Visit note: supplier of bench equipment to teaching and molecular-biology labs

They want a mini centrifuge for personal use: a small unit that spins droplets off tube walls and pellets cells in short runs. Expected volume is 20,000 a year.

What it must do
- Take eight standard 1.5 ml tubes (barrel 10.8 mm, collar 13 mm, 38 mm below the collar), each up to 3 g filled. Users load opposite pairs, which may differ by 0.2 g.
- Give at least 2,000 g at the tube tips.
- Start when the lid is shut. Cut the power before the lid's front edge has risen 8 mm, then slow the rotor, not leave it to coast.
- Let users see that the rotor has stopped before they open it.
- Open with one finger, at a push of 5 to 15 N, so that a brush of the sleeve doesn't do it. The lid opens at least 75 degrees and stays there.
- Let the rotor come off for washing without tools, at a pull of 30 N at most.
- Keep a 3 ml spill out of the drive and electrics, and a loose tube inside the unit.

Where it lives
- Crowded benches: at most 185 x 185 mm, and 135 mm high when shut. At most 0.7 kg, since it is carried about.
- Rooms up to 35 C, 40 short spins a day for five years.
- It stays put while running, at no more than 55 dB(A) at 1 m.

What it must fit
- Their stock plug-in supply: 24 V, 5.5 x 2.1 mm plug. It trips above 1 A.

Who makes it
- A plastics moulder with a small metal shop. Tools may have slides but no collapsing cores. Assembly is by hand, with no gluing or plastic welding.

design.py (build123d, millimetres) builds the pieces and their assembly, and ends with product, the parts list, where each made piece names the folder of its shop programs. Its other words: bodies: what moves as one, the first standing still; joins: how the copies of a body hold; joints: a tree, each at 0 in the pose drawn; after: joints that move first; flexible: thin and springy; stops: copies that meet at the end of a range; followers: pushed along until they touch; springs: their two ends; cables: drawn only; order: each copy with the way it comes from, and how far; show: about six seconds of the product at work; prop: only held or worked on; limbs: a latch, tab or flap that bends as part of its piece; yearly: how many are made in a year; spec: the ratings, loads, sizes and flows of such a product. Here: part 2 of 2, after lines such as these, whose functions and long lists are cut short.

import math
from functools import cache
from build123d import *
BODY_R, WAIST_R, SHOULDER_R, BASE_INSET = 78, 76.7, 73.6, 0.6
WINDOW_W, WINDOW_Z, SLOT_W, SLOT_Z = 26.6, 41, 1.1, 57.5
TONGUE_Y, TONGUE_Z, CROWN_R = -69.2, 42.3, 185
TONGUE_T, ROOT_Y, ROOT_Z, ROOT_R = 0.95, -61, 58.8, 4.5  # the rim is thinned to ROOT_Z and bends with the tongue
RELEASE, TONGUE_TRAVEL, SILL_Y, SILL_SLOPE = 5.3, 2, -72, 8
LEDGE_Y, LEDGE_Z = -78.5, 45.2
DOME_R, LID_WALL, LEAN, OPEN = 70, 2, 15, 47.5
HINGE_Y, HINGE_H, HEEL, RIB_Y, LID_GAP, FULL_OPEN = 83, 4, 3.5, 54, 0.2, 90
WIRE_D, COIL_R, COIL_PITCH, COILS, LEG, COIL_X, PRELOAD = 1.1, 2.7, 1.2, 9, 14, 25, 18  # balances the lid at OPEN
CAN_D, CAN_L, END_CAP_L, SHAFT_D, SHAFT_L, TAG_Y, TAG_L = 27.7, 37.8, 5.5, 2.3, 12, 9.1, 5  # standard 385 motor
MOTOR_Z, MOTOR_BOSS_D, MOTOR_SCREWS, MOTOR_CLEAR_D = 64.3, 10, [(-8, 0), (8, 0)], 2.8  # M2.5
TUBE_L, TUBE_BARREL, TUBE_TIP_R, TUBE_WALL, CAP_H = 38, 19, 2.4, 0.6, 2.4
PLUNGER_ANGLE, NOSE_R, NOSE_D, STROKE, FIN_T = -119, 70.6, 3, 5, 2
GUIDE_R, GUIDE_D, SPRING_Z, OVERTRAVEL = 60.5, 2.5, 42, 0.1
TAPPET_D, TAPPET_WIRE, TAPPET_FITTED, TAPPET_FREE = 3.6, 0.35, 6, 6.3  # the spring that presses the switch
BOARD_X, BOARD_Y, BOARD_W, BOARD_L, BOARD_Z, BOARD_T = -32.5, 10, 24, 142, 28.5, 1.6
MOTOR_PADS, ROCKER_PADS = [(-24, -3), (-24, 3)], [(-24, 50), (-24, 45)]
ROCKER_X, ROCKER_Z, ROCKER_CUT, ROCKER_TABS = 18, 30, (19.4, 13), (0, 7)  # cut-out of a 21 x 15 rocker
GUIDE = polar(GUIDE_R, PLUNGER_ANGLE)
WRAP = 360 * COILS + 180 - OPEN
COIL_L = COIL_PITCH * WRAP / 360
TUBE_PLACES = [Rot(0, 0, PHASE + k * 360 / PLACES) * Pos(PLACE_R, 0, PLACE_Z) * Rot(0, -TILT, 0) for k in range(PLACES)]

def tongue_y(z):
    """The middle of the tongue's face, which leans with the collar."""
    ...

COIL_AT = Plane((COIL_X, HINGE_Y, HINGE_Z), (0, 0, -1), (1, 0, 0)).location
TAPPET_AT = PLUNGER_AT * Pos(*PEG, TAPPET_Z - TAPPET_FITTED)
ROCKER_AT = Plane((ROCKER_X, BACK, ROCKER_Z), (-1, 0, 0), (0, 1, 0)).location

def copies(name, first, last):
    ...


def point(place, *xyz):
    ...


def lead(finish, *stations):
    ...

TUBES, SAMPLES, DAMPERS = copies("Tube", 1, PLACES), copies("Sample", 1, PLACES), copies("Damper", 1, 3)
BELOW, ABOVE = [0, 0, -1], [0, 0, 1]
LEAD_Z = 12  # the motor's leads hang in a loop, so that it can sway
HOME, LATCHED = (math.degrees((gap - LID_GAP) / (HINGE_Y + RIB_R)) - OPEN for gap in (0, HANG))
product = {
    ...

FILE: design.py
    "limbs": [{"name": "latch", "of": "Housing-1", "at": [0, tongue_y(ROOT_Z) + TONGUE_T / 2, ROOT_Z], "axis": [1, 0, 0], "range": [0, RELEASE],
               "box": [[(SLOT_W - WINDOW_W) / 2, LEDGE_Y - 1, WINDOW_Z + 0.5], [(WINDOW_W - SLOT_W) / 2, TONGUE_Y + 5, SLOT_Z]]}],

    "followers": [{"joint": "plunger", "between": ["Plunger-1", "Lid-1"], "toward": -1},
                  {"joint": "lever", "between": ["Lid switch lever-1", "Tappet spring-1"], "toward": -1}],
    "stops": [{"joint": "lid", "at": HOME, "between": ["Lid-1", "Housing-1"]}, {"joint": "lid", "at": FULL_OPEN - OPEN, "between": ["Lid-1", "Housing-1"]},
              {"joint": "plunger", "at": 0, "between": ["Plunger-1", "Housing-1"]},
              {"joint": "plunger", "at": STROKE + OVERTRAVEL, "between": ["Plunger-1", "Board-1"]}],
    "springs": [{"copy": "Plunger spring-1", "from": ["frame", [*GUIDE, BOARD_Z]], "to": ["plunger", [*GUIDE, SPRING_Z]]},
                {"copy": "Tappet spring-1", "from": ["lever", point(TAPPET_AT, 0, 0, 0)], "to": ["plunger", point(TAPPET_AT, 0, 0, TAPPET_FITTED)]},
                {"copy": "Lid spring-1", "from": ["frame", point(COIL_AT, COIL_R, -LEG, 0)],
                 "to": ["lid", point(COIL_AT * Rot(0, 0, WRAP), COIL_R, LEG, COIL_L)]}],
    "cables": [
        *[lead(finish, ((x, y, BOARD_Z - BOARD_T), BELOW), ((-CAN_D / 2, y, LEAD_Z), (1, 0, 0)), ((0, tag, MOTOR_Z - CAN_L - TAG_L + 1), ABOVE))
          for finish, (x, y), tag in zip(("red rubber", "black rubber"), MOTOR_PADS, (-TAG_Y, TAG_Y))],
        *[lead("red rubber", ((x, y, BOARD_Z), ABOVE), ((-8, y, BOARD_Z + 7), (1, 0, 0)), (point(ROCKER_AT, tab_x, 0, -19), (0, 1, 0)))
          for (x, y), tab_x in zip(ROCKER_PADS, ROCKER_TABS[::-1])],
    ],
    "order": [
        {"put": ["Housing-1"]},
        {"put": ["Motor cover-1"], "from": ABOVE, "travel": 20},
        {"put": copies("Screw", 1, 3), "from": BELOW, "travel": 60},
        {"put": ["Lid spring-1"], "from": ABOVE, "travel": 25},
        {"put": ["Lid-1"], "from": ABOVE, "travel": 30},
        {"put": ["Hinge pin-1"], "from": [-1, 0, 0], "travel": 50},
        {"put": ["Hinge pin-2"], "from": [1, 0, 0], "travel": 50},
        {"group": "drive", "steps": [{"put": ["Motor-1", "Motor shaft-1"]}, {"put": ["Motor bracket-1"], "from": ABOVE, "travel": 35},
                                     {"put": copies("Motor screw", 1, 2), "from": ABOVE, "travel": 15}, {"put": DAMPERS, "from": BELOW, "travel": 30},
                                     {"put": ["Hub-1"], "from": ABOVE, "travel": 15}, {"put": ["Drive pin-1"], "from": [1, 0, 0], "travel": 15}]},
        {"put": ["@drive"], "from": BELOW, "travel": 90},
        {"put": copies("Washer", 1, 3), "from": BELOW, "travel": 35},
        {"put": copies("Screw", 4, 6), "from": BELOW, "travel": 45},
        {"put": ["Plunger-1"], "from": BELOW, "travel": 50},
        {"put": ["Tappet spring-1"], "from": BELOW, "travel": 45},
        {"put": ["Plunger spring-1"], "from": BELOW, "travel": 40},
        {"put": ["Power switch-1", "Power rocker-1"], "from": [0, 1, 0], "travel": 30},
        {"group": "board", "steps": [{"put": ["Board-1"]},
                                     {"put": ["Lid switch-1", "Lid switch lever-1", "Lid switch pins-1"], "from": ABOVE, "travel": 10},
                                     {"put": ["Socket-1", "Socket contacts-1"], "from": ABOVE, "travel": 20}]},
        {"put": ["@board"], "from": BELOW, "travel": 40},
        {"put": copies("Screw", 7, 8), "from": BELOW, "travel": 35},
        {"put": ["Base-1"], "from": BELOW, "travel": 40},
        {"put": copies("Screw", 9, 13), "from": BELOW, "travel": 50},
        {"put": copies("Foot", 1, 4), "from": BELOW, "travel": 10},
        {"put": ["Rotor-1"], "path": [[0, 0, 21], [0, -130, 0]]},
        *[{"put": [name, liquid], "path": [list(Plane(place).z_dir * (TUBE_L + 12)), [0, -110, 0]]} for name, liquid, place in zip(TUBES, SAMPLES, TUBE_PLACES)],
    ],
    "show": [{"move": {"power": 20, "lid": 5 - OPEN}, "seconds": 1}, {"move": {"latch": RELEASE}, "seconds": 0.1}, {"move": {"lid": HOME}, "seconds": 0.2},
             {"move": {"latch": 0}, "seconds": 0.1}, {"move": {"lid": LATCHED}, "seconds": 0.1}, {"move": {"spin": 2880}, "seconds": 2.6, "steady": True},
             {"move": {"latch": RELEASE, "lid": HOME}, "seconds": 0.3}, {"move": {"lid": 5 - OPEN}, "seconds": 0.2},
             {"move": {"latch": 0, "lid": FULL_OPEN - OPEN}, "seconds": 1}, {"move": {"lid": 0}, "seconds": 0.6}],
    # The rating is for running; starting draws 22 W for about a second
    "spec": {"volts": 24, "watts": 12, "size": [2 * BODY_R, None, None], "grams": 500},
}
